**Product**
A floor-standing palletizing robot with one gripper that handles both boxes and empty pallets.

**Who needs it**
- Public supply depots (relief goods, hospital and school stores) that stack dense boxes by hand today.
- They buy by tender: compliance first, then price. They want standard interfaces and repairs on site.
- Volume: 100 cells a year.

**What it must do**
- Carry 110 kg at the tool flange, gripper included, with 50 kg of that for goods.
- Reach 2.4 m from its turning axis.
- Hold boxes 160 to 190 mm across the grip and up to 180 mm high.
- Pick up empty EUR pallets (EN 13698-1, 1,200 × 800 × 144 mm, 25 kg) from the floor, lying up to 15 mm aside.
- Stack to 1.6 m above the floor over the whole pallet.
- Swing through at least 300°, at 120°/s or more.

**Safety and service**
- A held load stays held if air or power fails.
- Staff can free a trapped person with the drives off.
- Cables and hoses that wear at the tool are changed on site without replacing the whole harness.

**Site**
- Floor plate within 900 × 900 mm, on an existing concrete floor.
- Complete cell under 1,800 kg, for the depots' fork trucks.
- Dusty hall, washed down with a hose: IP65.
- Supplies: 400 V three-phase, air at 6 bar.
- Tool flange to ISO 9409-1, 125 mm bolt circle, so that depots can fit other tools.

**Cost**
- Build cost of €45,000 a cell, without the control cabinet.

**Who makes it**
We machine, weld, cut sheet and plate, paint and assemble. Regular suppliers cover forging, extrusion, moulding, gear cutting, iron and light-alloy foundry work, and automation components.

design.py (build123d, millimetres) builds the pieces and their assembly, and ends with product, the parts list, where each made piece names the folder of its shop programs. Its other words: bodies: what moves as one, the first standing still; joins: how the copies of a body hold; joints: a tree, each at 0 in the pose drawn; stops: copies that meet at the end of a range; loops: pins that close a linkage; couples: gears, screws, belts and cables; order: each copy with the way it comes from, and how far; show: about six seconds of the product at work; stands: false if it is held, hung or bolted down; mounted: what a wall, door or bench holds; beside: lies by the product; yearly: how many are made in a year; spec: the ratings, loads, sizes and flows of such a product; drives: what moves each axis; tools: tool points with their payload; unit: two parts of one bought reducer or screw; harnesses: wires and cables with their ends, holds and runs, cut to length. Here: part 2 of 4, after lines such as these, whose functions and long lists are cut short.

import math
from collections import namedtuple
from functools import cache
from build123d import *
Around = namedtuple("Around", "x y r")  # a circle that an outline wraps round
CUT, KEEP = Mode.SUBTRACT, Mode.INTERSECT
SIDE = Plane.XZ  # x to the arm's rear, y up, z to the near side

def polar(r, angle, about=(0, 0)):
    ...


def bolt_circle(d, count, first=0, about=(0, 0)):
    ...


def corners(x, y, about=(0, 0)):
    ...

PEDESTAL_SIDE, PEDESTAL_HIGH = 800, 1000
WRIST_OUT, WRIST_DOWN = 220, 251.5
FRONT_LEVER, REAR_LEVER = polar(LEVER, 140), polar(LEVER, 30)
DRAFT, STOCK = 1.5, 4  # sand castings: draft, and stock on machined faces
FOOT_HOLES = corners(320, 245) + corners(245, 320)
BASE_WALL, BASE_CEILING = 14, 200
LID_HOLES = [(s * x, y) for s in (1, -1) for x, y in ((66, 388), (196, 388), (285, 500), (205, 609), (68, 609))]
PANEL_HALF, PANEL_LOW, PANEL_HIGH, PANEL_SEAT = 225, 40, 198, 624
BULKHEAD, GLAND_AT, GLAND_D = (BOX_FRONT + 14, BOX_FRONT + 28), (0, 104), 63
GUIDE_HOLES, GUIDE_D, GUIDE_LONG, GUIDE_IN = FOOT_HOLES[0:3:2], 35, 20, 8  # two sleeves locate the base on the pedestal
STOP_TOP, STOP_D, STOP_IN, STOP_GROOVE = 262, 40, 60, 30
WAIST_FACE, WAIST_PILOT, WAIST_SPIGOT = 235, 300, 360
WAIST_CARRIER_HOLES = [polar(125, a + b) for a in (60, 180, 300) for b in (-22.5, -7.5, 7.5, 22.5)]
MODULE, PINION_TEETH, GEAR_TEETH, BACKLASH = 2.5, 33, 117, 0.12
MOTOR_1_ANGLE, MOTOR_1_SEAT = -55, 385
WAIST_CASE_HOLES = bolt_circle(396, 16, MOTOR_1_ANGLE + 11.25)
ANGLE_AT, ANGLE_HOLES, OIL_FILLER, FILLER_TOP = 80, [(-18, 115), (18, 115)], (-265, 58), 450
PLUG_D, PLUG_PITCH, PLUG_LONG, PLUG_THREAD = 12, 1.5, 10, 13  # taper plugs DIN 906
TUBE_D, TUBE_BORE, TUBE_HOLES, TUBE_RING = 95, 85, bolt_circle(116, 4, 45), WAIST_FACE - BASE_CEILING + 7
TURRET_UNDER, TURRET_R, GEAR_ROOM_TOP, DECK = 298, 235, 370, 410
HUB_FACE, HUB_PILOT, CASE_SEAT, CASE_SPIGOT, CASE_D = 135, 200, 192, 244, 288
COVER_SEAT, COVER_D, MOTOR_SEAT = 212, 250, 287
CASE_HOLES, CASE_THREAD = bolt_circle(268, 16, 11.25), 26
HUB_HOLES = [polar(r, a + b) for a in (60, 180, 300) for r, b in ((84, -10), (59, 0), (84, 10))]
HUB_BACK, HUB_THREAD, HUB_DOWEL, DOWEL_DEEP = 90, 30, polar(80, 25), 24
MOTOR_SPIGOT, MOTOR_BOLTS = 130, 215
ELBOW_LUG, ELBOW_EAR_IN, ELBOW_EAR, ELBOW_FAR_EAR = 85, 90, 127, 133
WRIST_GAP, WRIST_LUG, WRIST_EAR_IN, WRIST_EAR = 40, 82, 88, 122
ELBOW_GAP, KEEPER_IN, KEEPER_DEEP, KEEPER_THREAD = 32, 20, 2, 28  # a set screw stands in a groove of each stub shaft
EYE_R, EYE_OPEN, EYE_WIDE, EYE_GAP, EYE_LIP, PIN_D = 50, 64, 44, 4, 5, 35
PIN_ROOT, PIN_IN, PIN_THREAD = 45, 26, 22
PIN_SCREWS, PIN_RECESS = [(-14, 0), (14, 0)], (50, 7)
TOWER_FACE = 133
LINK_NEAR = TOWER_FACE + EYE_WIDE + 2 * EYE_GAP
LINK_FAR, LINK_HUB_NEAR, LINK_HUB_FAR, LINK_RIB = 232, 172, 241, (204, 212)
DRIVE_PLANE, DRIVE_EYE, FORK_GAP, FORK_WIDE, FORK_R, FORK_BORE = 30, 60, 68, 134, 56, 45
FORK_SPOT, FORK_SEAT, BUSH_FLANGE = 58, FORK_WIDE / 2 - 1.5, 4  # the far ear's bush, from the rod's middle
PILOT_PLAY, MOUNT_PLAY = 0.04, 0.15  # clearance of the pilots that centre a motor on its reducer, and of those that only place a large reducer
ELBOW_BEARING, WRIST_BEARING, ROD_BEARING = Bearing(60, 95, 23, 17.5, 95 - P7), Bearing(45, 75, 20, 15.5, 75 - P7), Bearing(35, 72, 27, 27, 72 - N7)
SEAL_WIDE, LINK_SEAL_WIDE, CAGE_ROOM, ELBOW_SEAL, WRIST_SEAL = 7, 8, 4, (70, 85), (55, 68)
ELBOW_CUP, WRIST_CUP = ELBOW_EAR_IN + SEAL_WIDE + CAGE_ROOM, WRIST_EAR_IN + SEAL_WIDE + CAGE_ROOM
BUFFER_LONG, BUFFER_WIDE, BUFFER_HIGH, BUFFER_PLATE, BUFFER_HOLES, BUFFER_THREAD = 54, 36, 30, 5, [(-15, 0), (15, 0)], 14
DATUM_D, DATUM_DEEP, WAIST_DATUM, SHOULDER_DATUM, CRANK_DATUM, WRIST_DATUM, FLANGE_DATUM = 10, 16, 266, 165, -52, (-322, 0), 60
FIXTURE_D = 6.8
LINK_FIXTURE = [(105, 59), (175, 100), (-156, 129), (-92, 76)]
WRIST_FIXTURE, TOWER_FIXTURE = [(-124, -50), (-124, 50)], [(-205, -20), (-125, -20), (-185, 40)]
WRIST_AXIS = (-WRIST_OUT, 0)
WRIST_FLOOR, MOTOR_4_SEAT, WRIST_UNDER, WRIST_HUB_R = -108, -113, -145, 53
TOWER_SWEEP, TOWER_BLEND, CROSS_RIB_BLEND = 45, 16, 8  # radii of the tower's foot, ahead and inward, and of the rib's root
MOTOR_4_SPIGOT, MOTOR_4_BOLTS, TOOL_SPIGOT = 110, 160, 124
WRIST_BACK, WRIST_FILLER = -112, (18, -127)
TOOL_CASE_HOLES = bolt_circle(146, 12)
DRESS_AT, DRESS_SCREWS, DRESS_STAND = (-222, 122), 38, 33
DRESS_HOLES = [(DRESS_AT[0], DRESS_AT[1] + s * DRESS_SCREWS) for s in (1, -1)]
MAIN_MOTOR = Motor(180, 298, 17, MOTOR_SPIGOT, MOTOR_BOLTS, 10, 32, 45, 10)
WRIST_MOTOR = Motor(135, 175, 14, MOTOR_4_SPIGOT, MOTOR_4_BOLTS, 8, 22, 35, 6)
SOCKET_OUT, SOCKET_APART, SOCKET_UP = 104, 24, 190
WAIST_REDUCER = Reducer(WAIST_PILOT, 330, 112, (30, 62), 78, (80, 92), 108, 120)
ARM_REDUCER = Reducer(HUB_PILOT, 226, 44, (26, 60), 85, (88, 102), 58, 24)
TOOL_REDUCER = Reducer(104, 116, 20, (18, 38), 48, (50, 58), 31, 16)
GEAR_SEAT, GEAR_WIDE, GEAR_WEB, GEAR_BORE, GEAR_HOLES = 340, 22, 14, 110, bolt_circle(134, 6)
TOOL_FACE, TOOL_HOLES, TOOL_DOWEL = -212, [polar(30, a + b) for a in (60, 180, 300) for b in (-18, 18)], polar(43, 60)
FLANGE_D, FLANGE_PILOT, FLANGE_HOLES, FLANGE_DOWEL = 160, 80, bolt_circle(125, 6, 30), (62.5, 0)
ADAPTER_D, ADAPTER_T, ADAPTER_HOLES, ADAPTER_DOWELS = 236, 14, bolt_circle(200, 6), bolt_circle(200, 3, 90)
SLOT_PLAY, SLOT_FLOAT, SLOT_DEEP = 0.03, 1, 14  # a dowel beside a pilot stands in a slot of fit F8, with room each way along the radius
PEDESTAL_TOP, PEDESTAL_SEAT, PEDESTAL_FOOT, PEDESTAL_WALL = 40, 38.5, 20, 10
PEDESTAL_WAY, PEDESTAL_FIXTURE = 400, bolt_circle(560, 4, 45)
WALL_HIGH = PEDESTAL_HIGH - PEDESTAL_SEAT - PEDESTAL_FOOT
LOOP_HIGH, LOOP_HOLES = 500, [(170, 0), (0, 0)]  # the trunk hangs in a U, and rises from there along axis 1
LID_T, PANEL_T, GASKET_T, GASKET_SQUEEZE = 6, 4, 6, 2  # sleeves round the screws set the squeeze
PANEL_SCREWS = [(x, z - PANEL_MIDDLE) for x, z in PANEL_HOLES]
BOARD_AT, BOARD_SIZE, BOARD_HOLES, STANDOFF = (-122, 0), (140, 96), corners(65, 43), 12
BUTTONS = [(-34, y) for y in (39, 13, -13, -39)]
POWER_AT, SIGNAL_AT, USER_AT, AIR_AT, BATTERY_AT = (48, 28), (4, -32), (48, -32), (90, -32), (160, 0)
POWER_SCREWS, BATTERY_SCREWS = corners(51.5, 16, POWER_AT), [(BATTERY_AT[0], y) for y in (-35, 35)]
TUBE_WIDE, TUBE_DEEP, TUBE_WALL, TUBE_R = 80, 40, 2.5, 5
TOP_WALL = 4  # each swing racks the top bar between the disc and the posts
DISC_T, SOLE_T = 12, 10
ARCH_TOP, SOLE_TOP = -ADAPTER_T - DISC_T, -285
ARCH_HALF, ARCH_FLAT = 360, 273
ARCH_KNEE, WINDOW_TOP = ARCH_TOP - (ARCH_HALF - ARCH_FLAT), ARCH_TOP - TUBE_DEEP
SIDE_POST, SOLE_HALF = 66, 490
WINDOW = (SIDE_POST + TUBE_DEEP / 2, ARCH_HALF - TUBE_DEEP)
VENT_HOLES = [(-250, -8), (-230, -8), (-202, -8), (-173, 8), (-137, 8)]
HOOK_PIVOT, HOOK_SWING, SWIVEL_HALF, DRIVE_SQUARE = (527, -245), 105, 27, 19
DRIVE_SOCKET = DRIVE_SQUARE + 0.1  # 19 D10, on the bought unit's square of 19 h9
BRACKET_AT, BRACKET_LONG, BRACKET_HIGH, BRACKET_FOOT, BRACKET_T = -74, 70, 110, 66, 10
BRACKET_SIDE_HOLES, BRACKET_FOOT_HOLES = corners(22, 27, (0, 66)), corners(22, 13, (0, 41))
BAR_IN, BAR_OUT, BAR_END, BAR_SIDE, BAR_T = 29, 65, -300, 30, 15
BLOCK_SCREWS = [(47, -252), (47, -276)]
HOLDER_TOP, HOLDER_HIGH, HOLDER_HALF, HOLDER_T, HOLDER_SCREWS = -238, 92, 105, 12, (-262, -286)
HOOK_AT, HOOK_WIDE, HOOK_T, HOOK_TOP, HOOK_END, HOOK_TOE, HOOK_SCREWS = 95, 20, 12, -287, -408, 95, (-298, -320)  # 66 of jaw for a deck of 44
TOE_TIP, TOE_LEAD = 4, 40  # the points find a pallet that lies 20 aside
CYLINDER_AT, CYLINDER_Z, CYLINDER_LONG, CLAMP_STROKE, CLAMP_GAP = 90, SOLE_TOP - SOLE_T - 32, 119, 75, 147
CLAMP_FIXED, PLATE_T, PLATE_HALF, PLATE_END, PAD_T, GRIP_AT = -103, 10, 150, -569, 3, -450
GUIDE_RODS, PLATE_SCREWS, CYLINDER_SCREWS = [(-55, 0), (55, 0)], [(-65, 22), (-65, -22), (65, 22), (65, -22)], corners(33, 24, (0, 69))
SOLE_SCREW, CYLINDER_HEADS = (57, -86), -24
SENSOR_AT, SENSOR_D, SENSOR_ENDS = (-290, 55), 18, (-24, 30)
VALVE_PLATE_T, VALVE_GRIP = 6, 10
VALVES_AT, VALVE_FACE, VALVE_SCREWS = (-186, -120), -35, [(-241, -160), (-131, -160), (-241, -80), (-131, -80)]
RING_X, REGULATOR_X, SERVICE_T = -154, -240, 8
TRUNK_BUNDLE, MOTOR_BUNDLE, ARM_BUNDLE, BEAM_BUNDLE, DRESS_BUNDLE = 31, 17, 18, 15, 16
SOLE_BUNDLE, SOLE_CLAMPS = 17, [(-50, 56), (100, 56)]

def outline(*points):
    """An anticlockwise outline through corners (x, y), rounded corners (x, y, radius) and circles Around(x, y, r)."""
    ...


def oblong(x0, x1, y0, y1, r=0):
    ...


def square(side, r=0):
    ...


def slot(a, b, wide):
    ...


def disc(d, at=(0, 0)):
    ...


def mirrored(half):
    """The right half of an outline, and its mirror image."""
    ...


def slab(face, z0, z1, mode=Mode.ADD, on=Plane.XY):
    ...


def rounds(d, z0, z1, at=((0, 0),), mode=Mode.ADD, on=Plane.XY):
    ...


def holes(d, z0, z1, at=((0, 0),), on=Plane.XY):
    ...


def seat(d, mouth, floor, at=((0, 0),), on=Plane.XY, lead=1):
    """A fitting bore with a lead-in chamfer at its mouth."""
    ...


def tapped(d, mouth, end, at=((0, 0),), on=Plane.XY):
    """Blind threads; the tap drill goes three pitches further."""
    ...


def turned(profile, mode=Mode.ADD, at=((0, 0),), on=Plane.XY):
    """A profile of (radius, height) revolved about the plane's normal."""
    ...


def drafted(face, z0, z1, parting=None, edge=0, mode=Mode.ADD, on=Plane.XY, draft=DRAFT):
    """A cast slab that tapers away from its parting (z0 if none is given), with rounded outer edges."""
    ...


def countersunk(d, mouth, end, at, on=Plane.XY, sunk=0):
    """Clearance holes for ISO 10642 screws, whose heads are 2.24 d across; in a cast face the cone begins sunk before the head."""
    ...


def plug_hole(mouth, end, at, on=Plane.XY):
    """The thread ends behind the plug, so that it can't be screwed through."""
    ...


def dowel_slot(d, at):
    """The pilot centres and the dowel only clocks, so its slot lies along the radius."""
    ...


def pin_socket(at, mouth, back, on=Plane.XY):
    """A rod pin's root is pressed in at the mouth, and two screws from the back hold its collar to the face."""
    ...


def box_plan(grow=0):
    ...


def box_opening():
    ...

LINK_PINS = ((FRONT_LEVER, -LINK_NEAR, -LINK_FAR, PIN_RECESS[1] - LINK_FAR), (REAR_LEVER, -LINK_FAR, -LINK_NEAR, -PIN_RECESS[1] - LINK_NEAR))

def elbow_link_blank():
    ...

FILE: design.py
def make_elbow_link():
    with BuildPart() as link:
        add(elbow_link_blank())
        holes(104, -LINK_NEAR, -150, [FRONT_LEVER, REAR_LEVER])
        holes(104, -LINK_FAR, -260, [FRONT_LEVER, REAR_LEVER])
        holes(160, -LINK_HUB_NEAR, -150)
        holes(160, -LINK_HUB_FAR, -260)
        for at, mouth, back, sunk in LINK_PINS:
            holes(PIN_RECESS[0], back, sunk, [at])
            pin_socket(at, mouth, sunk)
        seat(ELBOW_BEARING.seat, -LINK_HUB_NEAR, -LINK_RIB[0])
        seat(ELBOW_BEARING.seat, -LINK_HUB_FAR, -LINK_RIB[1])
        holes(ELBOW_SEAL[1], -LINK_RIB[0], -LINK_RIB[1])
        holes(FIXTURE_D, -LINK_NEAR, -LINK_FAR, LINK_FIXTURE)
    return link.part


# ---- Wrist housing: about its pivot, upright ----
@cache
def wrist_blank():
    under = WRIST_UNDER + 3
    near_cheek = outline((-250, under + 1, 6), (-100, under + 1, 20), Around(0, 0, WRIST_HUB_R), (-184, -100, 60), (-250, WRIST_FLOOR - 4, 6))
    far_cheek = outline((-262, under + 1, 6), (-100, under + 1, 20), Around(0, 0, WRIST_HUB_R), (-104, 4, 36), Around(*FRONT_LEVER, EYE_R), (-248, -45, 200))
    floor = outline((-338, -117, 100), (WRIST_BACK, -117), (WRIST_BACK, 117), (-338, 117, 100))
    flare = outline((-320, under), (-100, under), (-100, -45), (-245, -45), (-258, WRIST_FLOOR + 2, TOWER_SWEEP), (-320, WRIST_FLOOR - 12))
    with BuildPart() as foot:  # the tower sweeps into the floor
        slab(Pos(0, -2) * floor, WRIST_FLOOR - 10, -50)
        drafted(flare, -60, -WRIST_EAR, mode=KEEP, on=SIDE)
        slab(oblong(0, WRIST_EAR_IN, WRIST_FLOOR, 0, TOWER_BLEND), -350, 0, CUT, Plane.YZ)
    with BuildPart() as wrist:
        slab(floor, under, WRIST_FLOOR)
        fillet(wrist.edges().group_by(Axis.Z)[-1].filter_by_position(Axis.X, -400, -120), 8)
        drafted(near_cheek, WRIST_EAR_IN, WRIST_EAR - 2, edge=3, on=SIDE)
        drafted(far_cheek, -WRIST_EAR_IN, -WRIST_EAR + 2, edge=3, on=SIDE)
        slab(slot((-96, -78), (-70, -36), 20), -WRIST_EAR_IN - 5, WRIST_EAR_IN + 5, on=SIDE)  # cross rib
        fillet(wrist.edges(Select.NEW).group_by(Axis.Y)[-1], CROSS_RIB_BLEND)
        add(foot.part)
        drafted(oblong(-330, -296, -48, 48, 6), WRIST_FLOOR - 8, WRIST_FLOOR + 8, edge=3, draft=5)  # cast pad
        rounds(176, WRIST_UNDER - STOCK, under, [WRIST_AXIS])
        drafted(disc(88, FRONT_LEVER), -WRIST_EAR + 5, -TOWER_FACE - STOCK, on=SIDE, draft=3)
        for s in (1, -1):
            drafted(disc(96), s * (WRIST_EAR - 5), s * (WRIST_EAR + STOCK), on=SIDE, draft=3)
        holes(MOTOR_4_SPIGOT - 2 * STOCK, WRIST_UNDER - 10, WRIST_FLOOR, [WRIST_AXIS])
    return wrist.part


def make_wrist_housing():
    with BuildPart() as wrist:
        add(wrist_blank())
        for s in (1, -1):
            holes(104, s * WRIST_EAR, s * 140, on=SIDE)
            seat(WRIST_BEARING.seat, s * WRIST_EAR, s * WRIST_CUP, on=SIDE)
            seat(WRIST_SEAL[1], s * WRIST_CUP, s * WRIST_LUG, on=SIDE)
        holes(100, -TOWER_FACE, -150, [FRONT_LEVER], SIDE)
        pin_socket(FRONT_LEVER, -TOWER_FACE, -WRIST_EAR_IN, SIDE)
        holes(DATUM_D, WRIST_UNDER, WRIST_UNDER + 3 + DATUM_DEEP, [WRIST_DATUM])
        tapped(6, -WRIST_EAR_IN, -WRIST_EAR_IN - 20, DRESS_HOLES, SIDE)
        holes(FIXTURE_D, -WRIST_EAR, -WRIST_EAR_IN, TOWER_FIXTURE, SIDE)
        holes(FIXTURE_D, WRIST_UNDER, WRIST_FLOOR, WRIST_FIXTURE)
        holes(180, WRIST_UNDER - 10, WRIST_UNDER, [WRIST_AXIS])
        slab(Pos(*WRIST_AXIS) * square(140, 10), MOTOR_4_SEAT, WRIST_FLOOR + 1, CUT)
        seat(MOTOR_4_SPIGOT, MOTOR_4_SEAT, WRIST_UNDER, [WRIST_AXIS])
        seat(TOOL_SPIGOT, WRIST_UNDER, WRIST_UNDER + 10, [WRIST_AXIS])
        tapped(8, MOTOR_4_SEAT, MOTOR_4_SEAT - 18, bolt_circle(MOTOR_4_BOLTS, 4, 45, WRIST_AXIS))
        tapped(6, WRIST_UNDER, WRIST_UNDER + 16, [(x - WRIST_OUT, y) for x, y in TOOL_CASE_HOLES])
        plug_hole(WRIST_BACK, -WRIST_OUT, WRIST_FILLER, Plane.YZ)
    return wrist.part


# ---- Pedestal ----
def make_pedestal_top():
    with BuildPart() as top:
        slab(square(PEDESTAL_SIDE), 0, PEDESTAL_TOP)
        holes(PEDESTAL_WAY, 0, PEDESTAL_TOP)
        holes(84, PEDESTAL_SEAT, PEDESTAL_TOP, FOOT_HOLES)  # seats, milled level after welding
        holes(24, 0, PEDESTAL_TOP, FOOT_HOLES)
        holes(GUIDE_D, PEDESTAL_SEAT - GUIDE_IN, PEDESTAL_TOP, GUIDE_HOLES)
        holes(FIXTURE_D, 0, PEDESTAL_TOP, PEDESTAL_FIXTURE)
    return top.part


def make_pedestal_foot():
    with BuildPart() as foot:
        slab(square(PEDESTAL_SIDE), 0, PEDESTAL_FOOT)
        slab(square(560, 40), 0, PEDESTAL_FOOT, CUT)
        holes(24, 0, PEDESTAL_FOOT, corners(330, 200) + corners(200, 330))  # for M20 floor anchors
    return foot.part


def make_pedestal_wall():
    with BuildPart() as wall:
        slab(oblong(-PEDESTAL_SIDE / 2, PEDESTAL_SIDE / 2 - PEDESTAL_WALL, 0, WALL_HIGH), 0, PEDESTAL_WALL)
    return wall.part


def make_pedestal_back():
    with BuildPart() as wall:
        add(make_pedestal_wall())
        slab(oblong(-210, 200, 90, 450, 80), 0, PEDESTAL_WALL, CUT)  # way to the anchors
    return wall.part


def make_pedestal_rib():
    with BuildPart() as rib:
        slab(outline((15, 0), (105, 0), (60, 200), (60, WALL_HIGH - 200), (105, WALL_HIGH), (15, WALL_HIGH), (0, WALL_HIGH - 15), (0, 15)), 0, PEDESTAL_WALL)
    return rib.part


def make_pedestal_bar():
    half = PEDESTAL_SIDE / 2 - PEDESTAL_WALL
    with BuildPart() as bar:
        slab(oblong(-half, half, -25, 25), 0, PEDESTAL_WALL)
        holes(8, 0, PEDESTAL_WALL, LOOP_HOLES)
    return bar.part


# ---- Lid, socket panel and board ----
def make_base_lid():
    with BuildPart() as lid:
        slab(outline(*mirrored(box_plan(5))), 0, LID_T)
        countersunk(6, LID_T, 0, LID_HOLES)
    return lid.part


def make_lid_gasket():
    with BuildPart() as gasket:
        slab(outline(*mirrored(box_plan(-2))), 0, GASKET_T)
        slab(box_opening(), 0, GASKET_T, CUT)
        holes(10, 0, GASKET_T, LID_HOLES)
    return gasket.part


def panel_outline(inset=0):
    half = (PANEL_HIGH - PANEL_LOW) / 2
    return oblong(inset - PANEL_HALF, PANEL_HALF - inset, inset - half, half - inset, 8)


def make_socket_panel():
    with BuildPart() as panel:
        slab(panel_outline(), 0, PANEL_T)
        slab(Pos(*POWER_AT) * oblong(-44, 44, -18, 18, 3), 0, PANEL_T, CUT)  # housing size 16 B
        holes(6.6, 0, PANEL_T, PANEL_SCREWS)
        holes(4, 0, PANEL_T, POWER_SCREWS)
        holes(4.5, 0, PANEL_T, BATTERY_SCREWS)
        holes(4.2, 0, PANEL_T, [(BOARD_AT[0] + x, BOARD_AT[1] + y) for x, y in BOARD_HOLES])
        holes(12, 0, PANEL_T, BUTTONS)  # M12 x 1
        holes(20, 0, PANEL_T, [SIGNAL_AT, USER_AT, AIR_AT])  # M20 x 1.5
    return panel.part


def make_panel_gasket():
    with BuildPart() as gasket:
        slab(panel_outline(), 0, GASKET_T)
        slab(panel_outline(18), 0, GASKET_T, CUT)
        holes(10, 0, GASKET_T, PANEL_SCREWS)
    return gasket.part


def make_measurement_board():
    with BuildPart() as board:
        slab(oblong(-BOARD_SIZE[0] / 2, BOARD_SIZE[0] / 2, -BOARD_SIZE[1] / 2, BOARD_SIZE[1] / 2), 0, 1.6)
        holes(3.2, 0, 1.6, BOARD_HOLES)
    return board.part


# ---- Axis 1: gears, cable tube and stop ----
def gear_outline(teeth):
    """Involute teeth of 20 degrees."""
    pitch_r = MODULE * teeth / 2
    base_r, root_r, tip_r = pitch_r * math.cos(math.radians(20)), pitch_r - 1.25 * MODULE, pitch_r + MODULE

    def half_tooth(r):
        roll = [math.tan(a) - a for a in (math.acos(base_r / pitch_r), math.acos(min(base_r / r, 1)))]
        return math.degrees((math.pi * MODULE / 2 - BACKLASH) / (2 * pitch_r) + roll[0] - roll[1])

    low = max(base_r, root_r)
    flank, edges = (low, (low + tip_r) / 2 - 0.3, tip_r), []
    for k in range(teeth):
        middle, step = 360 * k / teeth, 360 / teeth
        for s in (-1, 1):
            edges.append(Edge.make_three_point_arc(*[polar(r, middle + s * half_tooth(r)) for r in flank]))
            if low > root_r:
                edges.append(Edge.make_line(*[polar(r, middle + s * half_tooth(low)) for r in (root_r, low)]))
        edges.append(Edge.make_line(*[polar(tip_r, middle + s * half_tooth(tip_r)) for s in (-1, 1)]))
        edges.append(Edge.make_line(polar(root_r, middle + half_tooth(low)), polar(root_r, middle + step - half_tooth(low))))
    return Face(Wire(edges))


def make_centre_gear():
    with BuildPart() as gear:
        slab(gear_outline(GEAR_TEETH), 0, GEAR_WIDE)
        seat(GEAR_BORE, 0, GEAR_WIDE)
        seat(160, GEAR_WIDE, GEAR_WEB)
        holes(9, 0, GEAR_WEB, GEAR_HOLES)
    return gear.part


PINION_WIDE, PINION_LONG, PINION_HUB, PINION_BORE, END_WASHER = 24, 38, 60, MAIN_MOTOR.shaft - 0.02, 6


def make_pinion():
    """Shrunk onto the keyed shaft, and held to its shoulder by an end washer."""
    with BuildPart() as pinion:
        slab(gear_outline(PINION_TEETH), 0, PINION_WIDE)
        rounds(PINION_HUB, PINION_WIDE, PINION_LONG)
        seat(PINION_BORE, PINION_LONG, 0)
        slab(oblong(0, MAIN_MOTOR.shaft / 2 + 3.3, -5, 5), 0, PINION_LONG, CUT)  # keyway DIN 6885, 10 x 8
    return pinion.part


TUBE_LONG = DECK + 5 - BASE_CEILING


def make_cable_tube():
    r, bore = TUBE_D / 2 - 0.025, TUBE_BORE / 2
    with BuildPart() as tube:
        groove = [(r, TUBE_RING - 2), (r - 2.4, TUBE_RING - 2), (r - 2.4, TUBE_RING + 2), (r, TUBE_RING + 2)]
        turned([(bore + 4, -8), (65, -8), (65, 0), (r, 0), *groove, (r, TUBE_LONG - 2),
                (r - 0.8, TUBE_LONG), (bore + 2, TUBE_LONG), (bore, TUBE_LONG - 4), (bore, -2)])
        holes(6.6, -8, 0, TUBE_HOLES)
    return tube.part


def keeper_groove(r, root, z):
    return [(r, z - 4.1), (root, z - 4.1), (root, z + 4.1), (r, z + 4.1)]


def make_stop_pin():
    """Of tough steel, without a notch at its root: it holds the drive's peak, and bends in a crash at speed. The shank is"""
    r, root = STOP_D / 2 - 0.05, STOP_D / 2 - KEEPER_DEEP
    with BuildPart() as pin:
        turned([(0, -76), (20, -76), (22.5, -73.5), (22.5, -22), (24, -20.5), (24, 0), (r, 0), *keeper_groove(r, root, STOP_GROOVE),
                (r, STOP_IN - 2), (r - 2, STOP_IN), (0, STOP_IN)])
    return pin.part


ANGLE_LEG, ANGLE_T, ANGLE_CLAMP = 60, 8, 26


def make_harness_angle():
    with BuildPart() as angle:
        slab(outline((0, 0), (ANGLE_LEG, 0), (ANGLE_LEG, ANGLE_T), (ANGLE_T, ANGLE_T), (ANGLE_T, ANGLE_LEG), (0, ANGLE_LEG)), -30, 30, on=Plane.YZ)
        holes(9, 0, ANGLE_T, [(x, y - ANGLE_AT) for x, y in ANGLE_HOLES])
        holes(8, 0, -ANGLE_T, [(0, ANGLE_CLAMP)], SIDE)
    return angle.part


# ---- Axes 2, 3 and 4: gear cover and tool flange ----
COVER_LONG, COVER_FLANGE, COVER_PLUG, COVER_DRAIN = MOTOR_SEAT - COVER_SEAT, 12, 56, 34


def make_gear_cover():
    with BuildPart() as cover:
        turned([(108, 0), (CASE_D / 2, 0), (CASE_D / 2, COVER_FLANGE), (COVER_D / 2, COVER_FLANGE),
                (COVER_D / 2, COVER_LONG - 2), (COVER_D / 2 - 2, COVER_LONG), (60, COVER_LONG), (60, 46), (92, 46), (108, 30)])
        seat(CASE_SPIGOT, 0, 9)
        seat(MOTOR_SPIGOT, COVER_LONG, 40)
        holes(11, 0, COVER_FLANGE, CASE_HOLES)
        tapped(10, COVER_LONG, COVER_LONG - 20, bolt_circle(MOTOR_BOLTS, 4, 45))
        plug_hole(-COVER_D / 2, -50, (0, COVER_PLUG), SIDE)  # oil filler
        plug_hole(COVER_D / 2, 90, (0, COVER_DRAIN), SIDE)  # drain
    return cover.part


FLANGE_SEAT = WRIST_DOWN + TOOL_FACE
FLANGE_WEB, FLANGE_RIM = FLANGE_SEAT - 16, Plane.YZ.rotated((0, 0, FLANGE_DATUM))


def make_tool_flange():
    r = FLANGE_D / 2
    with BuildPart() as flange:
        turned([(0, 0), (r - 1, 0), (r, 1), (r, 20), (r - 5, 20), (r - 5, 28), (r, 28), (r, FLANGE_SEAT + 3), (r - 1, FLANGE_SEAT + 4), (0, FLANGE_SEAT + 4)])
        seat(FLANGE_PILOT, 0, 8)
        seat(TOOL_REDUCER.pilot, FLANGE_SEAT + 4, FLANGE_SEAT)
        holes(25, 0, FLANGE_SEAT)
        holes(11, 0, FLANGE_SEAT, TOOL_HOLES)
        slab(dowel_slot(10, TOOL_DOWEL), FLANGE_SEAT, FLANGE_SEAT - SLOT_DEEP, CUT)
        holes(DATUM_D, r, r - DATUM_DEEP, [(0, 10)], FLANGE_RIM)
        holes(FLANGE_PILOT - 3, 0, FLANGE_WEB)
        tapped(10, 0, 18, FLANGE_HOLES)
        holes(10, 0, 14, [FLANGE_DOWEL])
    return flange.part


# ---- Shafts, pins and caps of the pivots ----
PRESS = {45: 0.07, 60: 0.08}  # interference of the ground shafts, by their diameter
BUSH_PRESS, CAP_PRESS, K5 = 0.05, 0.09, 0.01


def pivot_shaft(root_d, pressed, collar, d, nut_at, nut, pitch, keeper=True):
    """Pressed in up to its collar at z = 0; a bearing seat k5 and a locknut thread follow. Both seats end in a grinding relief."""
    r, journal, tight, root, shoulder = d / 2, (d + K5) / 2, (root_d + PRESS[root_d]) / 2, d / 2 - 0.75 * pitch, collar[-1][1]
    relief, end = (nut_at - 0.5 - 2 * pitch, nut_at - 0.5), nut_at + nut + 1
    groove = keeper_groove(tight, root_d / 2 - KEEPER_DEEP, -KEEPER_IN) if keeper else []
    with BuildPart() as shaft:
        turned([(0, -pressed), (tight - 0.8, -pressed), (tight, 2 - pressed), *groove, (tight, -2), (root_d / 2 - 0.3, -2), (root_d / 2 - 0.3, 0),
                *collar, (r - 0.3, shoulder), (r - 0.3, shoulder + 2), (journal, shoulder + 2),
                (journal, relief[0]), (root, relief[0]), (root, relief[1]), (r, relief[1]), (r, end - 1), (r - 1, end), (0, end)])
    return shaft.part


def seal_land(d, long):
    """A collar with the lead-in of DIN 3760 on the side that meets the lip first."""
    return [(d / 2 - 2, 0), (d / 2, 4.5), (d / 2, long)]


ELBOW_LAND, WRIST_LAND = ELBOW_EAR_IN + SEAL_WIDE - ELBOW_LUG, WRIST_EAR_IN + SEAL_WIDE - WRIST_LUG
ELBOW_NUT, LINK_NUT, WRIST_NUT = ELBOW_CUP + ELBOW_BEARING.wide, LINK_RIB[1] + ELBOW_BEARING.wide, WRIST_CUP + WRIST_BEARING.wide
ROD_SEAT = EYE_GAP + EYE_LIP
ROD_NUT = ROD_SEAT + ROD_BEARING.wide


def make_elbow_shaft():
    return pivot_shaft(ELBOW_BEARING.bore, 52, seal_land(ELBOW_SEAL[0], ELBOW_LAND), ELBOW_BEARING.bore, ELBOW_NUT - ELBOW_LUG, 11, 2)


def make_link_shaft():
    return pivot_shaft(ELBOW_BEARING.bore, 52, seal_land(ELBOW_SEAL[0], ELBOW_LAND), ELBOW_BEARING.bore, LINK_NUT - ELBOW_LUG, 11, 2)


def make_wrist_shaft():
    return pivot_shaft(WRIST_BEARING.bore, 36, seal_land(WRIST_SEAL[0], WRIST_LAND), WRIST_BEARING.bore, WRIST_NUT - WRIST_LUG, 10, 1.5)


def make_rod_pin():
    with BuildPart() as pin:
        add(pivot_shaft(PIN_ROOT, PIN_IN, [(29, 0), (29, 5), (22.5, 7), (22.5, ROD_SEAT)], PIN_D, ROD_NUT, 8, 1.5, keeper=False))
        tapped(8, -PIN_IN, PIN_THREAD - PIN_IN, PIN_SCREWS)
    return pin.part


FORK_HEAD, FORK_END, SPACER_LONG = FORK_BORE - 0.02, FORK_SEAT + BUSH_FLANGE, DRIVE_EYE - 2 * ROD_BEARING.wide
BUSH_BORE = PIN_D + 0.06  # 35 E7, which closes to a sliding fit as the bush is pressed in


def make_fork_pin():
    """Its head slides in the near ear. The end screw draws it in, and clamps inner rings and spacer to the bush: no force passes the balls."""
    r, head, top, end = (PIN_D + K5) / 2, FORK_HEAD / 2, FORK_WIDE / 2 - 2, 1.5 - FORK_END
    with BuildPart() as pin:
        turned([(0, end), (r - 0.8, end), (r, end + 2), (r, DRIVE_EYE / 2 - 2), (r - 0.3, DRIVE_EYE / 2 - 2), (r - 0.3, DRIVE_EYE / 2),
                (head - 0.5, DRIVE_EYE / 2), (head, DRIVE_EYE / 2 + 1.5), (head, top - 1), (head - 1, top), (0, top)])
        tapped(16, top, top - 20)  # for a puller
        tapped(12, end, end + 26)
    return pin.part


def make_fork_bush():
    r, long = (FORK_BORE + BUSH_PRESS) / 2, FORK_SEAT - DRIVE_EYE / 2
    with BuildPart() as bush:
        turned([(0, 0), (r - 0.6, 0), (r, 1.2), (r, long - 2), (r - 0.3, long - 2), (r - 0.3, long), (27.5, long),
                (27.5, long + BUSH_FLANGE - 0.5), (27, long + BUSH_FLANGE), (0, long + BUSH_FLANGE)])
        seat(BUSH_BORE, 0, long + BUSH_FLANGE, lead=0.5)
    return bush.part


def make_fork_spacer():
    return ring(PIN_D + 0.1, 45, -SPACER_LONG / 2, SPACER_LONG / 2)


SLEEVE_LEAD = 4.5


def make_link_sleeve():
    r, long = ELBOW_SEAL[0] / 2, LINK_RIB[0] - ELBOW_BEARING.wide - ELBOW_NUT
    with BuildPart() as sleeve:
        turned([(0, 0), (r - 0.6, 0), (r, 1.2), (r, long - SLEEVE_LEAD), (r - 2, long), (0, long)])
        seat(ELBOW_BEARING.bore + 0.1, 0, long, lead=0.5)
    return sleeve.part


def cap(bore, spigot, d, high, room_d, room):
    """A cap that is pressed into a bearing's bore, with room for the locknut."""
    tight = (bore + CAP_PRESS) / 2
    with BuildPart() as lid:
        turned([(room_d / 2, -spigot), (tight - 0.5, -spigot), (tight, 1 - spigot), (tight, 0), (d / 2, 0),
                (d / 2, high - 2), (d / 2 - 2, high), (0, high), (0, room), (room_d / 2, room)])
    return lid.part


def make_elbow_cap():
    return cap(ELBOW_BEARING.seat, 8, 122, 19, 91, 14)


def make_wrist_cap():
    return cap(WRIST_BEARING.seat, 7, 88, 11, 72, 9)


def make_rod_cap():
    return cap(ROD_BEARING.seat, EYE_WIDE - EYE_LIP - ROD_BEARING.wide, 90, 4, 64, 0.5)


DRESS_T = 4


def make_dress_plate():
    with BuildPart() as plate:
        slab(outline((-254, 70, 3), (-180, 70, 3), (-180, 176, 3), (-254, 176, 3)), 0, DRESS_T)
        holes(6.6, 0, DRESS_T, DRESS_HOLES)
    return plate.part


# ---- Gripper frame ----
def make_adapter():
    r, pilot = ADAPTER_D / 2, FLANGE_PILOT / 2 - 0.02
    with BuildPart() as adapter:
        turned([(0, -ADAPTER_T), (r - 1, -ADAPTER_T), (r, 1 - ADAPTER_T), (r, -1), (r - 1, 0), (pilot, 0), (pilot, 5), (pilot - 1, 6), (0, 6)])
        countersunk(10, -ADAPTER_T, 0, FLANGE_HOLES)
        holes(11, -ADAPTER_T, 0, ADAPTER_HOLES)
        holes(10, -ADAPTER_T, 0, ADAPTER_DOWELS)
        slab(dowel_slot(10, FLANGE_DOWEL), -ADAPTER_T, 0, CUT)
    return adapter.part


def make_frame_disc():
    with BuildPart() as plate:
        rounds(ADAPTER_D, 0, DISC_T)
        holes(10, 0, DISC_T, ADAPTER_HOLES + ADAPTER_DOWELS)
        slab(oblong(-75, 75, -28, 28, 12), 0, DISC_T, CUT)  # a window to weld through
    return plate.part


def frame_tube(long, deep=TUBE_DEEP, mitres=(0, 0), wall=TUBE_WALL):
    """A length of box tube along x, measured on its middle; the mitres make its top side the longer."""
    start, end = (deep * math.tan(math.radians(m)) for m in mitres)
    y, z = TUBE_WIDE / 2, deep / 2
    with BuildPart() as tube:
        slab(oblong(-y, y, -z, z, TUBE_R), -deep, long + deep, on=Plane.YZ)
        slab(oblong(wall - y, y - wall, wall - z, z - wall, TUBE_R - wall), -deep, long + deep, CUT, Plane.YZ)
        slab(outline((start, -deep), (long - end, -deep), (long + end, deep), (-start, deep)), -TUBE_WIDE, TUBE_WIDE, KEEP, SIDE)
    return tube.part


MITRE = 22.5
MITRE_BACK = TUBE_DEEP / 2 * math.tan(math.radians(MITRE))
TOP_BAR = 2 * (ARCH_FLAT - MITRE_BACK)
KNEE_BAR = (ARCH_HALF - ARCH_FLAT) * math.sqrt(2) - 2 * MITRE_BACK
END_POST, POST, BOTTOM_BAR = ARCH_KNEE - MITRE_BACK - SOLE_TOP, WINDOW_TOP - SOLE_TOP, WINDOW[1] - WINDOW[0]


def make_top_bar():
    with BuildPart() as bar:
        add(frame_tube(TOP_BAR, mitres=(MITRE, MITRE), wall=TOP_WALL))
        holes(9, 0, TUBE_DEEP, [(x + TOP_BAR / 2, y) for x, y in VENT_HOLES])
    return bar.part


def make_knee_bar():
    return frame_tube(KNEE_BAR, mitres=(MITRE, MITRE))


def cylinder_window():
    return oblong(END_POST - 139, END_POST - 42, -28, 28, 7)


def make_end_post():
    with BuildPart() as post:
        add(frame_tube(END_POST, mitres=(MITRE, 0)))
        slab(cylinder_window(), -TUBE_DEEP, TUBE_DEEP, CUT)
    return post.part


def make_side_post():
    return frame_tube(POST)


def make_centre_post():
    return frame_tube(POST, TUBE_WIDE)


def make_bottom_bar():
    return frame_tube(BOTTOM_BAR)


SOLE_THREADS = [(s * CYLINDER_AT + x, CLAMP_FIXED + y) for s in (1, -1) for x, y in CYLINDER_SCREWS] + [
    (s * (HOOK_PIVOT[0] + BRACKET_AT) + x, t * (SWIVEL_HALF + y)) for s in (1, -1) for t in (1, -1) for x, y in BRACKET_FOOT_HOLES]


def make_sole_plate():
    near = [(70, -100, 4), (70, -70, 6), (353, -70, 6), (353, -100, 4), (SOLE_HALF, -100, 4)]
    with BuildPart() as plate:
        slab(outline(*mirrored([*near, *[(x, -y, r) for x, y, r in reversed(near)]])), 0, SOLE_T)
        holes(8, 0, SOLE_T, SOLE_THREADS + SOLE_CLAMPS)
        holes(11, 0, SOLE_T, [SOLE_SCREW, (-SOLE_SCREW[0], SOLE_SCREW[1])])
        holes(SENSOR_D, 0, SOLE_T, [SENSOR_AT])  # M18 x 1
        slab(square(60, 10), 0, SOLE_T, CUT)  # lightening windows under the tubes and the swivel units
        for turn in (0, 180):
            slab(Rot(0, 0, turn) * oblong(135, 350, -32, 32, 12), 0, SOLE_T, CUT)
            slab(Rot(0, 0, turn) * oblong(372, 478, -22, 22, 12), 0, SOLE_T, CUT)
    return plate.part


def make_valve_plate():
    with BuildPart() as plate:
        slab(outline((-252, -178, 6), (-WINDOW[0], -178), (-WINDOW[0], WINDOW_TOP), (-252, WINDOW_TOP)), 0, VALVE_PLATE_T)
        slab(oblong(-242, -128, -146, -90, 6), 0, VALVE_PLATE_T, CUT)  # for the valves' ports
        holes(5, 0, VALVE_PLATE_T, VALVE_SCREWS)
    return plate.part


SERVICE_HOLES = [(x, 0) for x in (RING_X - DRESS_SCREWS, RING_X + DRESS_SCREWS, REGULATOR_X - 14, REGULATOR_X + 14)]


def make_service_plate():
    with BuildPart() as plate:
        slab(oblong(-266, -104, -14, 14, 3), 0, SERVICE_T)
        holes(6, 0, SERVICE_T, SERVICE_HOLES)
    return plate.part


# ---- Pallet hooks ----
def make_swivel_bracket():
    t = BRACKET_T
    with BuildPart() as bracket:
        slab(outline((0, 0), (BRACKET_FOOT, 0), (BRACKET_FOOT, t), (t, t), (t, BRACKET_HIGH), (0, BRACKET_HIGH)), -BRACKET_LONG / 2, BRACKET_LONG / 2, on=Plane.YZ)
        holes(9, 0, t, BRACKET_FOOT_HOLES)
        holes(9, 0, -t, BRACKET_SIDE_HOLES, SIDE)
    return bracket.part


def hook_bar_outline():
    return outline(Around(0, 0, 28), (BAR_IN, -36, 16), (BAR_IN, BAR_END, 2), (BAR_OUT, BAR_END, 2), (BAR_OUT, 14, 42))


def make_hook_bar():
    with BuildPart() as bar:
        slab(hook_bar_outline(), 0, BAR_T)
        slab(square(DRIVE_SOCKET), 0, BAR_T, CUT)  # the square carries the torque; the end screw holds the bar to the shaft's shoulder
        countersunk(8, 0, BAR_T, BLOCK_SCREWS)
        countersunk(8, BAR_T, 0, BLOCK_SCREWS)
    return bar.part


def make_hook_block():
    with BuildPart() as block:
        slab(oblong(BAR_OUT - 30, BAR_OUT, BAR_END, BAR_END + 60), -BAR_SIDE, BAR_SIDE, on=SIDE)
        holes(9, BAR_IN, BAR_OUT, [(0, z) for z in HOLDER_SCREWS], Plane.YZ)
        for s in (1, -1):
            tapped(8, s * BAR_SIDE, s * (BAR_SIDE - 18), BLOCK_SCREWS, SIDE)
    return block.part

HOOK_HOLES = [(s * HOOK_AT, z) for s in (1, -1) for z in HOOK_SCREWS]


def make_hook_holder():
    with BuildPart() as holder:
        slab(oblong(-HOLDER_HALF, HOLDER_HALF, HOLDER_TOP - HOLDER_HIGH, HOLDER_TOP, 5), 0, HOLDER_T)
        holes(9, 0, HOLDER_T, [(0, z) for z in HOLDER_SCREWS])
        holes(8, 0, HOLDER_T, HOOK_HOLES + [(s * HOOK_AT, 2 * HOOK_SCREWS[0] - HOOK_SCREWS[1]) for s in (1, -1)])  # a second height, for thin decks
    return holder.part


def hook_outline():
    tip = HOOK_T - HOOK_TOE
    return outline((tip, HOOK_END, 1.5), (HOOK_T, HOOK_END, 8), (HOOK_T, HOOK_TOP, 2), (0, HOOK_TOP), (0, HOOK_END + HOOK_T, 4),
                   (tip + TOE_LEAD, HOOK_END + HOOK_T), (tip, HOOK_END + 5, 1.5))


def make_hook():
    tip = HOOK_T - HOOK_TOE
    with BuildPart() as hook:
        slab(hook_outline(), -HOOK_WIDE / 2, HOOK_WIDE / 2)
        for s in (1, -1):
            slab(outline((tip, s * TOE_TIP / 2), (tip + TOE_LEAD, s * HOOK_WIDE / 2), (tip, s * HOOK_WIDE / 2)), -HOOK_END, -HOOK_END - HOOK_T, CUT, SIDE)
        holes(9, 0, HOOK_T, [(z, 0) for z in HOOK_SCREWS], Plane.YZ)
    return hook.part


# ---- Box clamp: about the middle between the cylinders ----
def on_both_cylinders(places):
    return [(s * CYLINDER_AT + x, y) for s in (1, -1) for x, y in places]


def make_moving_plate():
    with BuildPart() as plate:
        slab(outline(*mirrored([(PLATE_HALF, PLATE_END - CYLINDER_Z, 6), (PLATE_HALF, -42, 5), (166, -34, 5), (166, 31, 4)])), 0, PLATE_T)
        holes(9, 0, PLATE_T, on_both_cylinders(PLATE_SCREWS))
    return plate.part


def make_fixed_plate():
    with BuildPart() as plate:
        add(make_moving_plate())
        holes(27, 0, PLATE_T, on_both_cylinders(GUIDE_RODS))
    return plate.part


def make_friction_pad():
    with BuildPart() as pad:
        slab(oblong(4 - PLATE_HALF, PLATE_HALF - 4, PLATE_END - CYLINDER_Z + 4, -42, 5), 0, PAD_T)
    return pad.part


# ---- Servo motors, bought: flange face at z = 0, shaft toward -z; insides ----
def motor_inside(m):
    """Hollows a motor's case, and cuts its screw holes, driver flutes and O-ring groove."""
    r, seat_r, long = 0.43 * m.side, 1.25 * m.shaft, m.long
    turned([(0, 0), *[(x, -z) for x, z in spigot_with_groove(m.spigot, 0, 7)], (0, -7)])
    turned([(0, -7), (m.shaft / 2 + 4.05, -7), (m.shaft / 2 + 4.05, 8), (seat_r, 8),
            (seat_r, 0.12 * long), (r, 0.12 * long), (r, 0.62 * long), (seat_r, 0.62 * long),
            (seat_r, 0.7 * long), (r, 0.7 * long), (r, long - 5), (0, long - 5)], CUT)
    holes(1.1 * m.screw, 0, m.flange, bolt_circle(m.bolts, 4, 45))
    for a, b in zip(bolt_circle(m.bolts, 4, 45), bolt_circle(2 * m.bolts, 4, 45)):
        slab(slot(a, b, 1.8 * m.screw), m.flange, m.long, CUT)


def make_main_motor_case():
    m = MAIN_MOTOR
    with BuildPart() as case:
        slab(square(m.side, 8), 0, 55)
        slab(square(m.side - 4, 34), 55, m.long)
        slab(oblong(-46, 46, -m.side / 2, m.side / 2), 57, m.long)
        sockets = [(s * SOCKET_APART, SOCKET_UP) for s in (1, -1)]
        rounds(26, 80, SOCKET_OUT, sockets, on=Plane.YZ)  # power and signal sockets
        motor_inside(m)
    return case.part


WRIST_SOCKETS = [(62, -80, z) for z in (128, 154)]


def make_wrist_motor_case():
    m = WRIST_MOTOR
    half = m.side / 2
    with BuildPart() as case:
        slab(square(m.side, 12), 0, m.flange)
        slab(outline(*mirrored([(half - 20, -half), (half, 20 - half), (half, half - 20), (half - 20, half)])), m.flange, m.long)
        rounds(70, m.long, m.long + 1.5)
        slab(oblong(-48, 48, -98, -half + 4, 8), 112, 170)  # terminal box
        rounds(16, 40, WRIST_SOCKETS[0][0], [g[1:] for g in WRIST_SOCKETS], on=Plane.YZ)
        motor_inside(m)
    return case.part


def make_stator(m):
    out, bore, z = 0.43 * m.side, 0.27 * m.side, [share * m.long for share in (0.13, 0.2, 0.54, 0.61)]
    with BuildPart() as stator:
        turned([(bore + 3, z[0], 4), (out - 6, z[0], 4), (out - 6, z[1]), (out, z[1]), (out, z[2]), (out - 6, z[2]),
                (out - 6, z[3], 4), (bore + 3, z[3], 4), (bore + 3, z[2]), (bore, z[2]), (bore, z[1]), (bore + 3, z[1])])
    return stator.part


def make_rotor(m):
    with BuildPart() as rotor:
        rounds(m.shaft, -m.shaft_long, -8)
        slab(oblong(0, m.shaft / 2 + 3, -m.key / 2, m.key / 2), 3 - m.shaft_long, -10)  # key DIN 6885
        rounds(m.shaft + 8, -8, 0.95 * m.long)
        rounds(0.54 * m.side - 2, 0.2 * m.long, 0.54 * m.long)
        holes(m.screw - 2, -m.shaft_long, 20 - m.shaft_long)
    return rotor.part


def ring(bore, d, z0, z1):
    with BuildPart() as hoop:
        rounds(d, z0, z1)
        holes(bore, z0, z1)
    return hoop.part


def make_motor_bearing(m):
    return ring(m.shaft + 8.05, 2.5 * m.shaft, 0, 0.06 * m.long)


def make_brake(m):
    return ring(m.shaft + 9, 0.76 * m.side, 0.7 * m.long, 0.85 * m.long)


def make_resolver(m):
    return ring(m.shaft + 9, m.shaft + 40, 0.85 * m.long, 0.94 * m.long)


def carrier_posts(r, z0, z1, mode=Mode.ADD, play=0):
    inner, outer = r.hollow / 2 + 8 - play, r.pilot / 2 - 4 + play
    for a in (60, 180, 300):
        slab(outline(polar(outer, a - 30 - play), polar(outer, a - 10), polar(outer, a + 10), polar(outer, a + 30 + play),
                     polar(inner * 1.3, a + 24 + play), polar(inner * 1.3, a - 24 - play)), z0, z1, mode)


def ball_row(r, z, play=0):
    """The inside of a main bearing, whose balls run in a track of the carrier."""
    edge, wide = r.pilot / 2 + play, r.discs[0] - 14
    return [(edge, z + 0.2 * wide), (edge - 0.2 * wide, z + 0.5 * wide), (edge, z + 0.8 * wide)]


def carrier(r):
    rounds(r.pilot - (PILOT_PLAY if r is TOOL_REDUCER else MOUNT_PLAY), 0, 7)
    rounds(r.pilot, 7, r.discs[0])
    carrier_posts(r, *r.discs)
    rounds(r.pilot, r.discs[1], r.back)
    for z in (14, r.discs[1]):
        turned(ball_row(r, z), CUT)
    holes(r.hollow, 4, r.back)
    holes(0.12 * r.pilot, 5, r.back, bolt_circle(2 * r.crank_r, 3))


def make_cycloid_disc(r):
    thick = (r.discs[1] - r.discs[0]) / 2 - 1.5
    with BuildPart() as plate:
        rounds(r.bore - 4, 0, thick, [(0, 1.5)])
        holes(r.hollow + 2, 0, thick)
        holes(0.16 * r.pilot, 0, thick, bolt_circle(2 * r.crank_r, 3, 0, (0, 1.5)))
        carrier_posts(r, 0, thick, CUT, 2)
    return plate.part


def make_crankshaft(r):
    middle = sum(r.discs) / 2
    with BuildPart() as crank:
        rounds(0.12 * r.pilot, 5, r.gears[1])
        rounds(0.16 * r.pilot, middle, r.discs[1] - 1, [(0, 1.5)])
        rounds(0.16 * r.pilot, r.discs[0] + 1, middle, [(0, -1.5)])
        rounds(2 * r.crank_r - r.sun - 1, *r.gears)
    return crank.part


def make_main_bearing(r):
    bore, wide = r.pilot / 2 + 0.02, r.discs[0] - 14
    with BuildPart() as bearing:
        turned([(bore, 0), *ball_row(r, 0, 0.02), (bore, wide), (r.bore / 2, wide), (r.bore / 2, 0)])
    return bearing.part


def make_output_seal(r):
    return ring(r.pilot, r.bore, 9, 14)


def spigot_with_groove(d, z0, z1, play=PILOT_PLAY):
    """The outside of a spigot whose O-ring lies 3.5 from its end."""
    r, root = (d - play) / 2, d / 2 - 2.4
    return [(r, z0), (r, z1 - 5.5), (root, z1 - 5.5), (root, z1 - 1.5), (r, z1 - 1.5), (r, z1)]


def input_gear(r, m, motor_face):
    with BuildPart() as gear:
        rounds(r.sun, r.gears[0] - 1, r.gears[1] + 2)
        rounds(m.shaft + 16, r.gears[1] + 2, motor_face - 8)
        holes(m.shaft, motor_face - m.shaft_long - 0.5, motor_face)
        holes(m.screw - 1.6, 0, motor_face)
        slab(oblong(0, m.shaft / 2 + 3.3, -m.key / 2, m.key / 2), motor_face - m.shaft_long, motor_face, CUT)
    return gear.part


WAIST_FLANGE, WAIST_END, WAIST_HEADS = TURRET_UNDER - WAIST_FACE, 88, 28


def make_waist_case():
    bore = WAIST_REDUCER.bore / 2
    with BuildPart() as case:
        turned([(bore, 8), (196, 8), (196, 14), (212, 14), (212, WAIST_FLANGE),
                *spigot_with_groove(WAIST_SPIGOT, WAIST_FLANGE, WAIST_END, MOUNT_PLAY), (bore, WAIST_END)])
        holes(13.5, 0, WAIST_FLANGE, WAIST_CASE_HOLES)
        holes(20, 0, WAIST_HEADS, WAIST_CASE_HOLES)
        rounds(26, 208, 222, [(0, 34)], on=Plane.YZ.rotated((0, 0, MOTOR_1_ANGLE - 45)))  # magnetic drain plug
    return case.part


def make_waist_carrier():
    with BuildPart() as part:
        carrier(WAIST_REDUCER)
        rounds(WAIST_REDUCER.hollow + 2, 0, 13)
        seat(TUBE_D, 0, 13)
        holes(125.05, 64.95, 75.05)
        holes(16, 0, 28, WAIST_CARRIER_HOLES)
    return part.part


def make_waist_input():
    r, top = WAIST_REDUCER, GEAR_SEAT - WAIST_FACE
    with BuildPart() as hub:
        rounds(GEAR_BORE, 40, top + 10)
        rounds(125, 65, 75)  # its bearing in the carrier
        rounds(r.sun, r.gears[0], top)
        rounds(152, r.gears[1] + 1, top)
        holes(TUBE_D + 4, 40, top + 10)
        holes(8, r.gears[1] + 1, top, GEAR_HOLES)
    return hub.part


ARM_END, HUB_HEADS, HUB_RING = COVER_SEAT - HUB_FACE + 8, 64, 189


def make_arm_case():
    bore, pilot, low, high = ARM_REDUCER.bore / 2, (CASE_SPIGOT - MOUNT_PLAY) / 2, CASE_SEAT - HUB_FACE, COVER_SEAT - HUB_FACE
    with BuildPart() as case:
        turned([(bore, 8), (pilot, 8), (pilot, low), (CASE_D / 2, low), (CASE_D / 2, high), *spigot_with_groove(CASE_SPIGOT, high, ARM_END), (bore, ARM_END)])
        holes(11, low, high, CASE_HOLES)
    return case.part


def make_arm_carrier():
    with BuildPart() as part:
        carrier(ARM_REDUCER)
        add(ring(HUB_RING - 1, HUB_RING + 7, 0, 2.4), mode=CUT)
        holes(16, 0, 20, [HUB_DOWEL])
        holes(17.5, 0, HUB_HEADS, HUB_HOLES)
        holes(25.5, HUB_HEADS, ARM_REDUCER.back, HUB_HOLES)
    return part.part


def make_arm_input():
    return input_gear(ARM_REDUCER, MAIN_MOTOR, MOTOR_SEAT - HUB_FACE)


TOOL_TOP = WRIST_UNDER - TOOL_FACE
TOOL_END, TOOL_HEADS, TOOL_DRAIN = TOOL_TOP + 9, TOOL_TOP - 26, PLUG_THREAD + 1


def make_tool_case():
    bore = TOOL_REDUCER.bore / 2
    with BuildPart() as case:
        turned([(bore, 6), (80, 6), (80, 20), (84, 20), (84, 36), (81, 36), (81, 42), (86, 42), (86, TOOL_TOP),
                *spigot_with_groove(TOOL_SPIGOT, TOOL_TOP, TOOL_END), (55, TOOL_END), (55, 60), (bore, 60)])
        holes(6.6, 0, TOOL_TOP, TOOL_CASE_HOLES)
        holes(11, 0, TOOL_HEADS, TOOL_CASE_HOLES)
    return case.part


def make_tool_carrier():
    with BuildPart() as part:
        carrier(TOOL_REDUCER)
        holes(10, 0, 17, TOOL_HOLES)
        holes(10, 0, 12, [TOOL_DOWEL])
        rounds(TOOL_REDUCER.hollow, 0, TOOL_DRAIN)
        plug_hole(0, TOOL_DRAIN, (0, 0))  # drain, reached through the tool flange
    return part.part


def make_tool_input():
    return input_gear(TOOL_REDUCER, WRIST_MOTOR, MOTOR_4_SEAT - TOOL_FACE)


# ---- Bearings, seals and fasteners, bought ----
def make_cup(b):
    with BuildPart() as cup:
        turned([(b.d / 2 - 6, 0), (b.d / 2, 0), (b.d / 2, b.cup), (b.d / 2 - 2, b.cup)])
    return cup.part


def make_cone(b):
    with BuildPart() as cone:
        turned([(b.bore / 2, 0), (b.d / 2 - 6.03, 0), (b.d / 2 - 2.03, b.cup), (b.d / 2 - 8, b.cup + 1), (b.d / 2 - 8, b.wide), (b.bore / 2, b.wide)])
    return cone.part


def raceways(r):
    """The two ball tracks of a rod bearing."""
    return [(r, 0), (r, 3), (r + 3, 7.5), (r, 12), (r, 15), (r + 3, 19.5), (r, 24), (r, ROD_BEARING.wide)]


def make_inner_ring():
    with BuildPart() as inner:
        turned([(PIN_D / 2, ROD_BEARING.wide), (PIN_D / 2, 0), *raceways(27.97)])
    return inner.part


def make_outer_ring():
    with BuildPart() as outer:
        turned([(ROD_BEARING.d / 2, ROD_BEARING.wide), (ROD_BEARING.d / 2, 0), *raceways(28)])
    return outer.part


def make_lip_seal(bore, d, wide):
    with BuildPart() as seal:
        turned([(bore / 2 + 1, 0), (d / 2, 0), (d / 2, wide), (d / 2 - 2, wide), (d / 2 - 2, 2),
                (bore / 2 + 2.5, 2), (bore / 2 + 2, wide - 1), (bore / 2 - 0.2, wide - 2)])
    return seal.part


def make_o_ring(bore):
    with BuildPart() as cord:
        Torus(bore / 2 + 1.5, 1.5)
    return cord.part


def make_locknut(bore, d, wide):
    with BuildPart() as nut:
        add(ring(bore, d, 0, wide))
        for angle in range(0, 360, 90):
            slab(Rot(0, 0, angle) * oblong(d / 2 - 2.5, d, -3, 3), 0, wide, CUT)
    return nut.part


def hexagon(flats):
    return outline(*bolt_circle(flats / math.cos(math.radians(30)), 6))


CAP_HEAD = {3: (5.5, 2.5), 4: (7, 3), 5: (8.5, 4), 6: (10, 5), 8: (13, 6), 10: (16, 8), 12: (18, 10), 16: (24, 14)}  # across, key


def shank_of(d, long):
    return [(0, -long), (d / 2 - 0.6, -long), (d / 2, 0.6 - long)]


@cache
def make_cap_screw(d, long):
    head, key = CAP_HEAD[d]
    with BuildPart() as screw:
        turned([*shank_of(d, long), (d / 2, 0), (head / 2, 0), (head / 2, 0.9 * d), (head / 2 - 0.1 * d, d), (0, d)])
        slab(hexagon(key), 0.45 * d, d, CUT)
    return screw.part


@cache
def make_countersunk_screw(d, long):
    with BuildPart() as screw:
        turned([*shank_of(d, long), (d / 2, -0.62 * d), (1.12 * d, 0), (0, 0)])
        slab(hexagon(round(0.62 * d)), -0.44 * d, 0, CUT)
    return screw.part


@cache
def make_set_screw(d, long):
    with BuildPart() as screw:
        turned([*shank_of(d, long), (d / 2, 0), (0, 0)])
        slab(hexagon(d / 2), -d / 2, 0, CUT)
    return screw.part


def make_foot_bolt():
    with BuildPart() as bolt:
        turned([*shank_of(24, 90), (12, 0), (0, 0)])
        slab(hexagon(36), 0, 15)
    return bolt.part


def make_holder_nut():
    with BuildPart() as nut:
        slab(hexagon(13), 0, 6.8)
        turned([(0, 6.8), (6.1, 6.8), (5.2, 9.2), (0, 9.2)])
        holes(8, 0, 9.2)
    return nut.part


def make_dowel(d, long):
    with BuildPart() as dowel:
        rounds(d, 0, long)
        chamfer(dowel.edges().filter_by(GeomType.CIRCLE), 0.1 * d)
    return dowel.part


def make_pinion_washer():
    with BuildPart() as washer:
        rounds(40, 0, END_WASHER)
        countersunk(8, END_WASHER, 0, [(0, 0)])
    return washer.part


def buffer_plan():
    return oblong(-BUFFER_LONG / 2, BUFFER_LONG / 2, -BUFFER_WIDE / 2, BUFFER_WIDE / 2, 3)


def make_buffer_plate():
    with BuildPart() as plate:
        slab(buffer_plan(), 0, BUFFER_PLATE)
        countersunk(6, BUFFER_PLATE, 0, BUFFER_HOLES)
    return plate.part


def make_buffer():
    with BuildPart() as pad:
        slab(buffer_plan(), BUFFER_PLATE, BUFFER_HIGH)
        holes(14, BUFFER_PLATE, BUFFER_HIGH, BUFFER_HOLES)
    return pad.part


# ---- Electric and air fittings, bought ----
def make_cable_clamp(bundle, stand):
    """A rubber-lined ring on an M8 stud; the bundle runs along x, stand above the face that it is screwed to."""
    with BuildPart() as clamp:
        rounds(8, -8, 0)
        rounds(14, 0, stand)
        rounds(bundle + 8, -9, 9, [(0, stand)], on=Plane.YZ)
        holes(bundle, -9, 9, [(0, stand)], Plane.YZ)
    return clamp.part


def make_hinged_clamp(bundle, stand):
    """It is shut round the harness on the bench, drawn in with it, and screwed on through the arm's wall."""
    with BuildPart() as clamp:
        rounds(18, 0, stand)
        rounds(bundle + 8, -10, 10, [(0, stand)], on=Plane.YZ)
        rounds(6, -10, 10, [(s * (bundle / 2 + 5), stand) for s in (1, -1)], on=Plane.YZ)  # hinge and catch
        holes(bundle, -10, 10, [(0, stand)], Plane.YZ)
        holes(8, 0, 15)
    return clamp.part


COUPLER_HALF, COUPLER_BUS, COUPLER_AIR = 16, 23, 39


def make_dress_coupler():
    with BuildPart() as coupler:
        slab(square(22, 3), 0, COUPLER_AIR + 10)
        rounds(15, -COUPLER_HALF, COUPLER_HALF, [(0, COUPLER_BUS), (0, COUPLER_AIR)], on=Plane.YZ)
        holes(8, 0, 15)
    return coupler.part


def make_dress_holder():
    with BuildPart() as holder:
        slab(oblong(-12, 12, -DRESS_SCREWS - 8, DRESS_SCREWS + 8, 5), 0, 5)
        slab(oblong(-11, 11, -14, 14), 5, 14)
        rounds(54, -11, 11, [(0, DRESS_STAND)], on=Plane.YZ)
        turned([(0, -11), (20, -11), (DRESS_BUNDLE / 2, -4), (DRESS_BUNDLE / 2, 4), (20, 11), (0, 11)], CUT, [(0, DRESS_STAND)], Plane.YZ)
        holes(6.6, 0, 5, [(0, -DRESS_SCREWS), (0, DRESS_SCREWS)])
    return holder.part


def make_power_socket():
    with BuildPart() as socket:
        slab(oblong(-57, 57, -22, 22, 4), 0, 4)
        slab(oblong(-46, 46, -21, 21, 5), 4, 28)
        slab(oblong(-42, 42, -17, 17, 3), 14, 28, CUT)
        slab(oblong(-42, 42, -17, 17, 3), -22, 0)
        rounds(4, 14, 24, [(x, y) for x in range(-35, 36, 14) for y in (-7, 7)])
        holes(4.5, 0, 4, corners(51.5, 16))
    return socket.part


def make_bulkhead(d, bore):
    """A socket or air coupling with an M20 x 1.5 thread."""
    with BuildPart() as socket:
        rounds(20, -10, 0)
        rounds(16, -20, -10)
        slab(hexagon(25), 0, 5)
        rounds(d, 5, 22)
        holes(bore, 10, 22)
    return socket.part


def make_button():
    with BuildPart() as button:
        turned([(0, -14), (5, -14), (5, -8), (6, -8), (6, 0), (4.5, 0), (4.5, 6), (0, 6)])
        slab(hexagon(19), 0, 3)
        add(ring(13, 17, 3, 12))  # guard collar
        for x in (-3.5, 1.5):
            slab(oblong(x, x + 2, -0.3, 0.3), -20, -14)
    return button.part


def make_panel_nut(d, flats, high):
    with BuildPart() as nut:
        slab(hexagon(flats), 0, high)
        holes(d, 0, high)
    return nut.part


def make_standoff():
    with BuildPart() as standoff:
        rounds(4.2, 0, STANDOFF)
        holes(3, STANDOFF - 8, STANDOFF)
    return standoff.part


def make_gland():
    with BuildPart() as gland:
        rounds(GLAND_D, -14, 16)
        slab(hexagon(68), 0, 10)
        holes(TRUNK_BUNDLE, -14, 16)
    return gland.part


def make_battery():
    with BuildPart() as pack:
        slab(oblong(-30, 30, -45, 45, 10), -36, 0)
        holes(4, -10, 0, [(0, y) for _, y in BATTERY_SCREWS])
    return pack.part


ELBOW_FITTING = (16, 14)  # reach and height of its mouth


def make_throttle():
    """A one-way throttle with a push-in elbow that points along x."""
    with BuildPart() as fitting:
        turned([(0, -6), (5, -6), (5, 0), (8, 0), (8, 21), (4, 21), (4, 28), (0, 28)])
        rounds(12, 0, ELBOW_FITTING[0], [(0, ELBOW_FITTING[1])], on=Plane.YZ)
    return fitting.part


def make_check_valve():
    """On a hollow screw, with its own throttle; the opening air passes through its pilot port, which lies along x from it."""
    reach, high, pilot = *ELBOW_FITTING, CYLINDER_PORTS[1][1] - CYLINDER_PORTS[0][1]
    with BuildPart() as valve:
        turned([(0, -6), (5, -6), (5, 30), (0, 30)])
        slab(oblong(-10, pilot + 9, -10, 10, 3), 0, 24)
        rounds(12, -reach, reach, [(0, high), (pilot, high)], on=SIDE)
        rounds(8, 24, 29, [(pilot, 0)])  # manual vent
    return valve.part


def make_deck_sensor():
    with BuildPart() as sensor:
        rounds(SENSOR_D, SENSOR_ENDS[0], SENSOR_ENDS[1] - 10)
        rounds(12, SENSOR_ENDS[1] - 10, SENSOR_ENDS[1])
    return sensor.part


# ---- Gripper drives, bought ----
SWIVEL_THREADS = [(BRACKET_AT + x, SOLE_TOP - HOOK_PIVOT[1] + z) for x, z in BRACKET_SIDE_HOLES]
SWIVEL_TOP, SWIVEL_SOCKET = 95, (-84, 106)
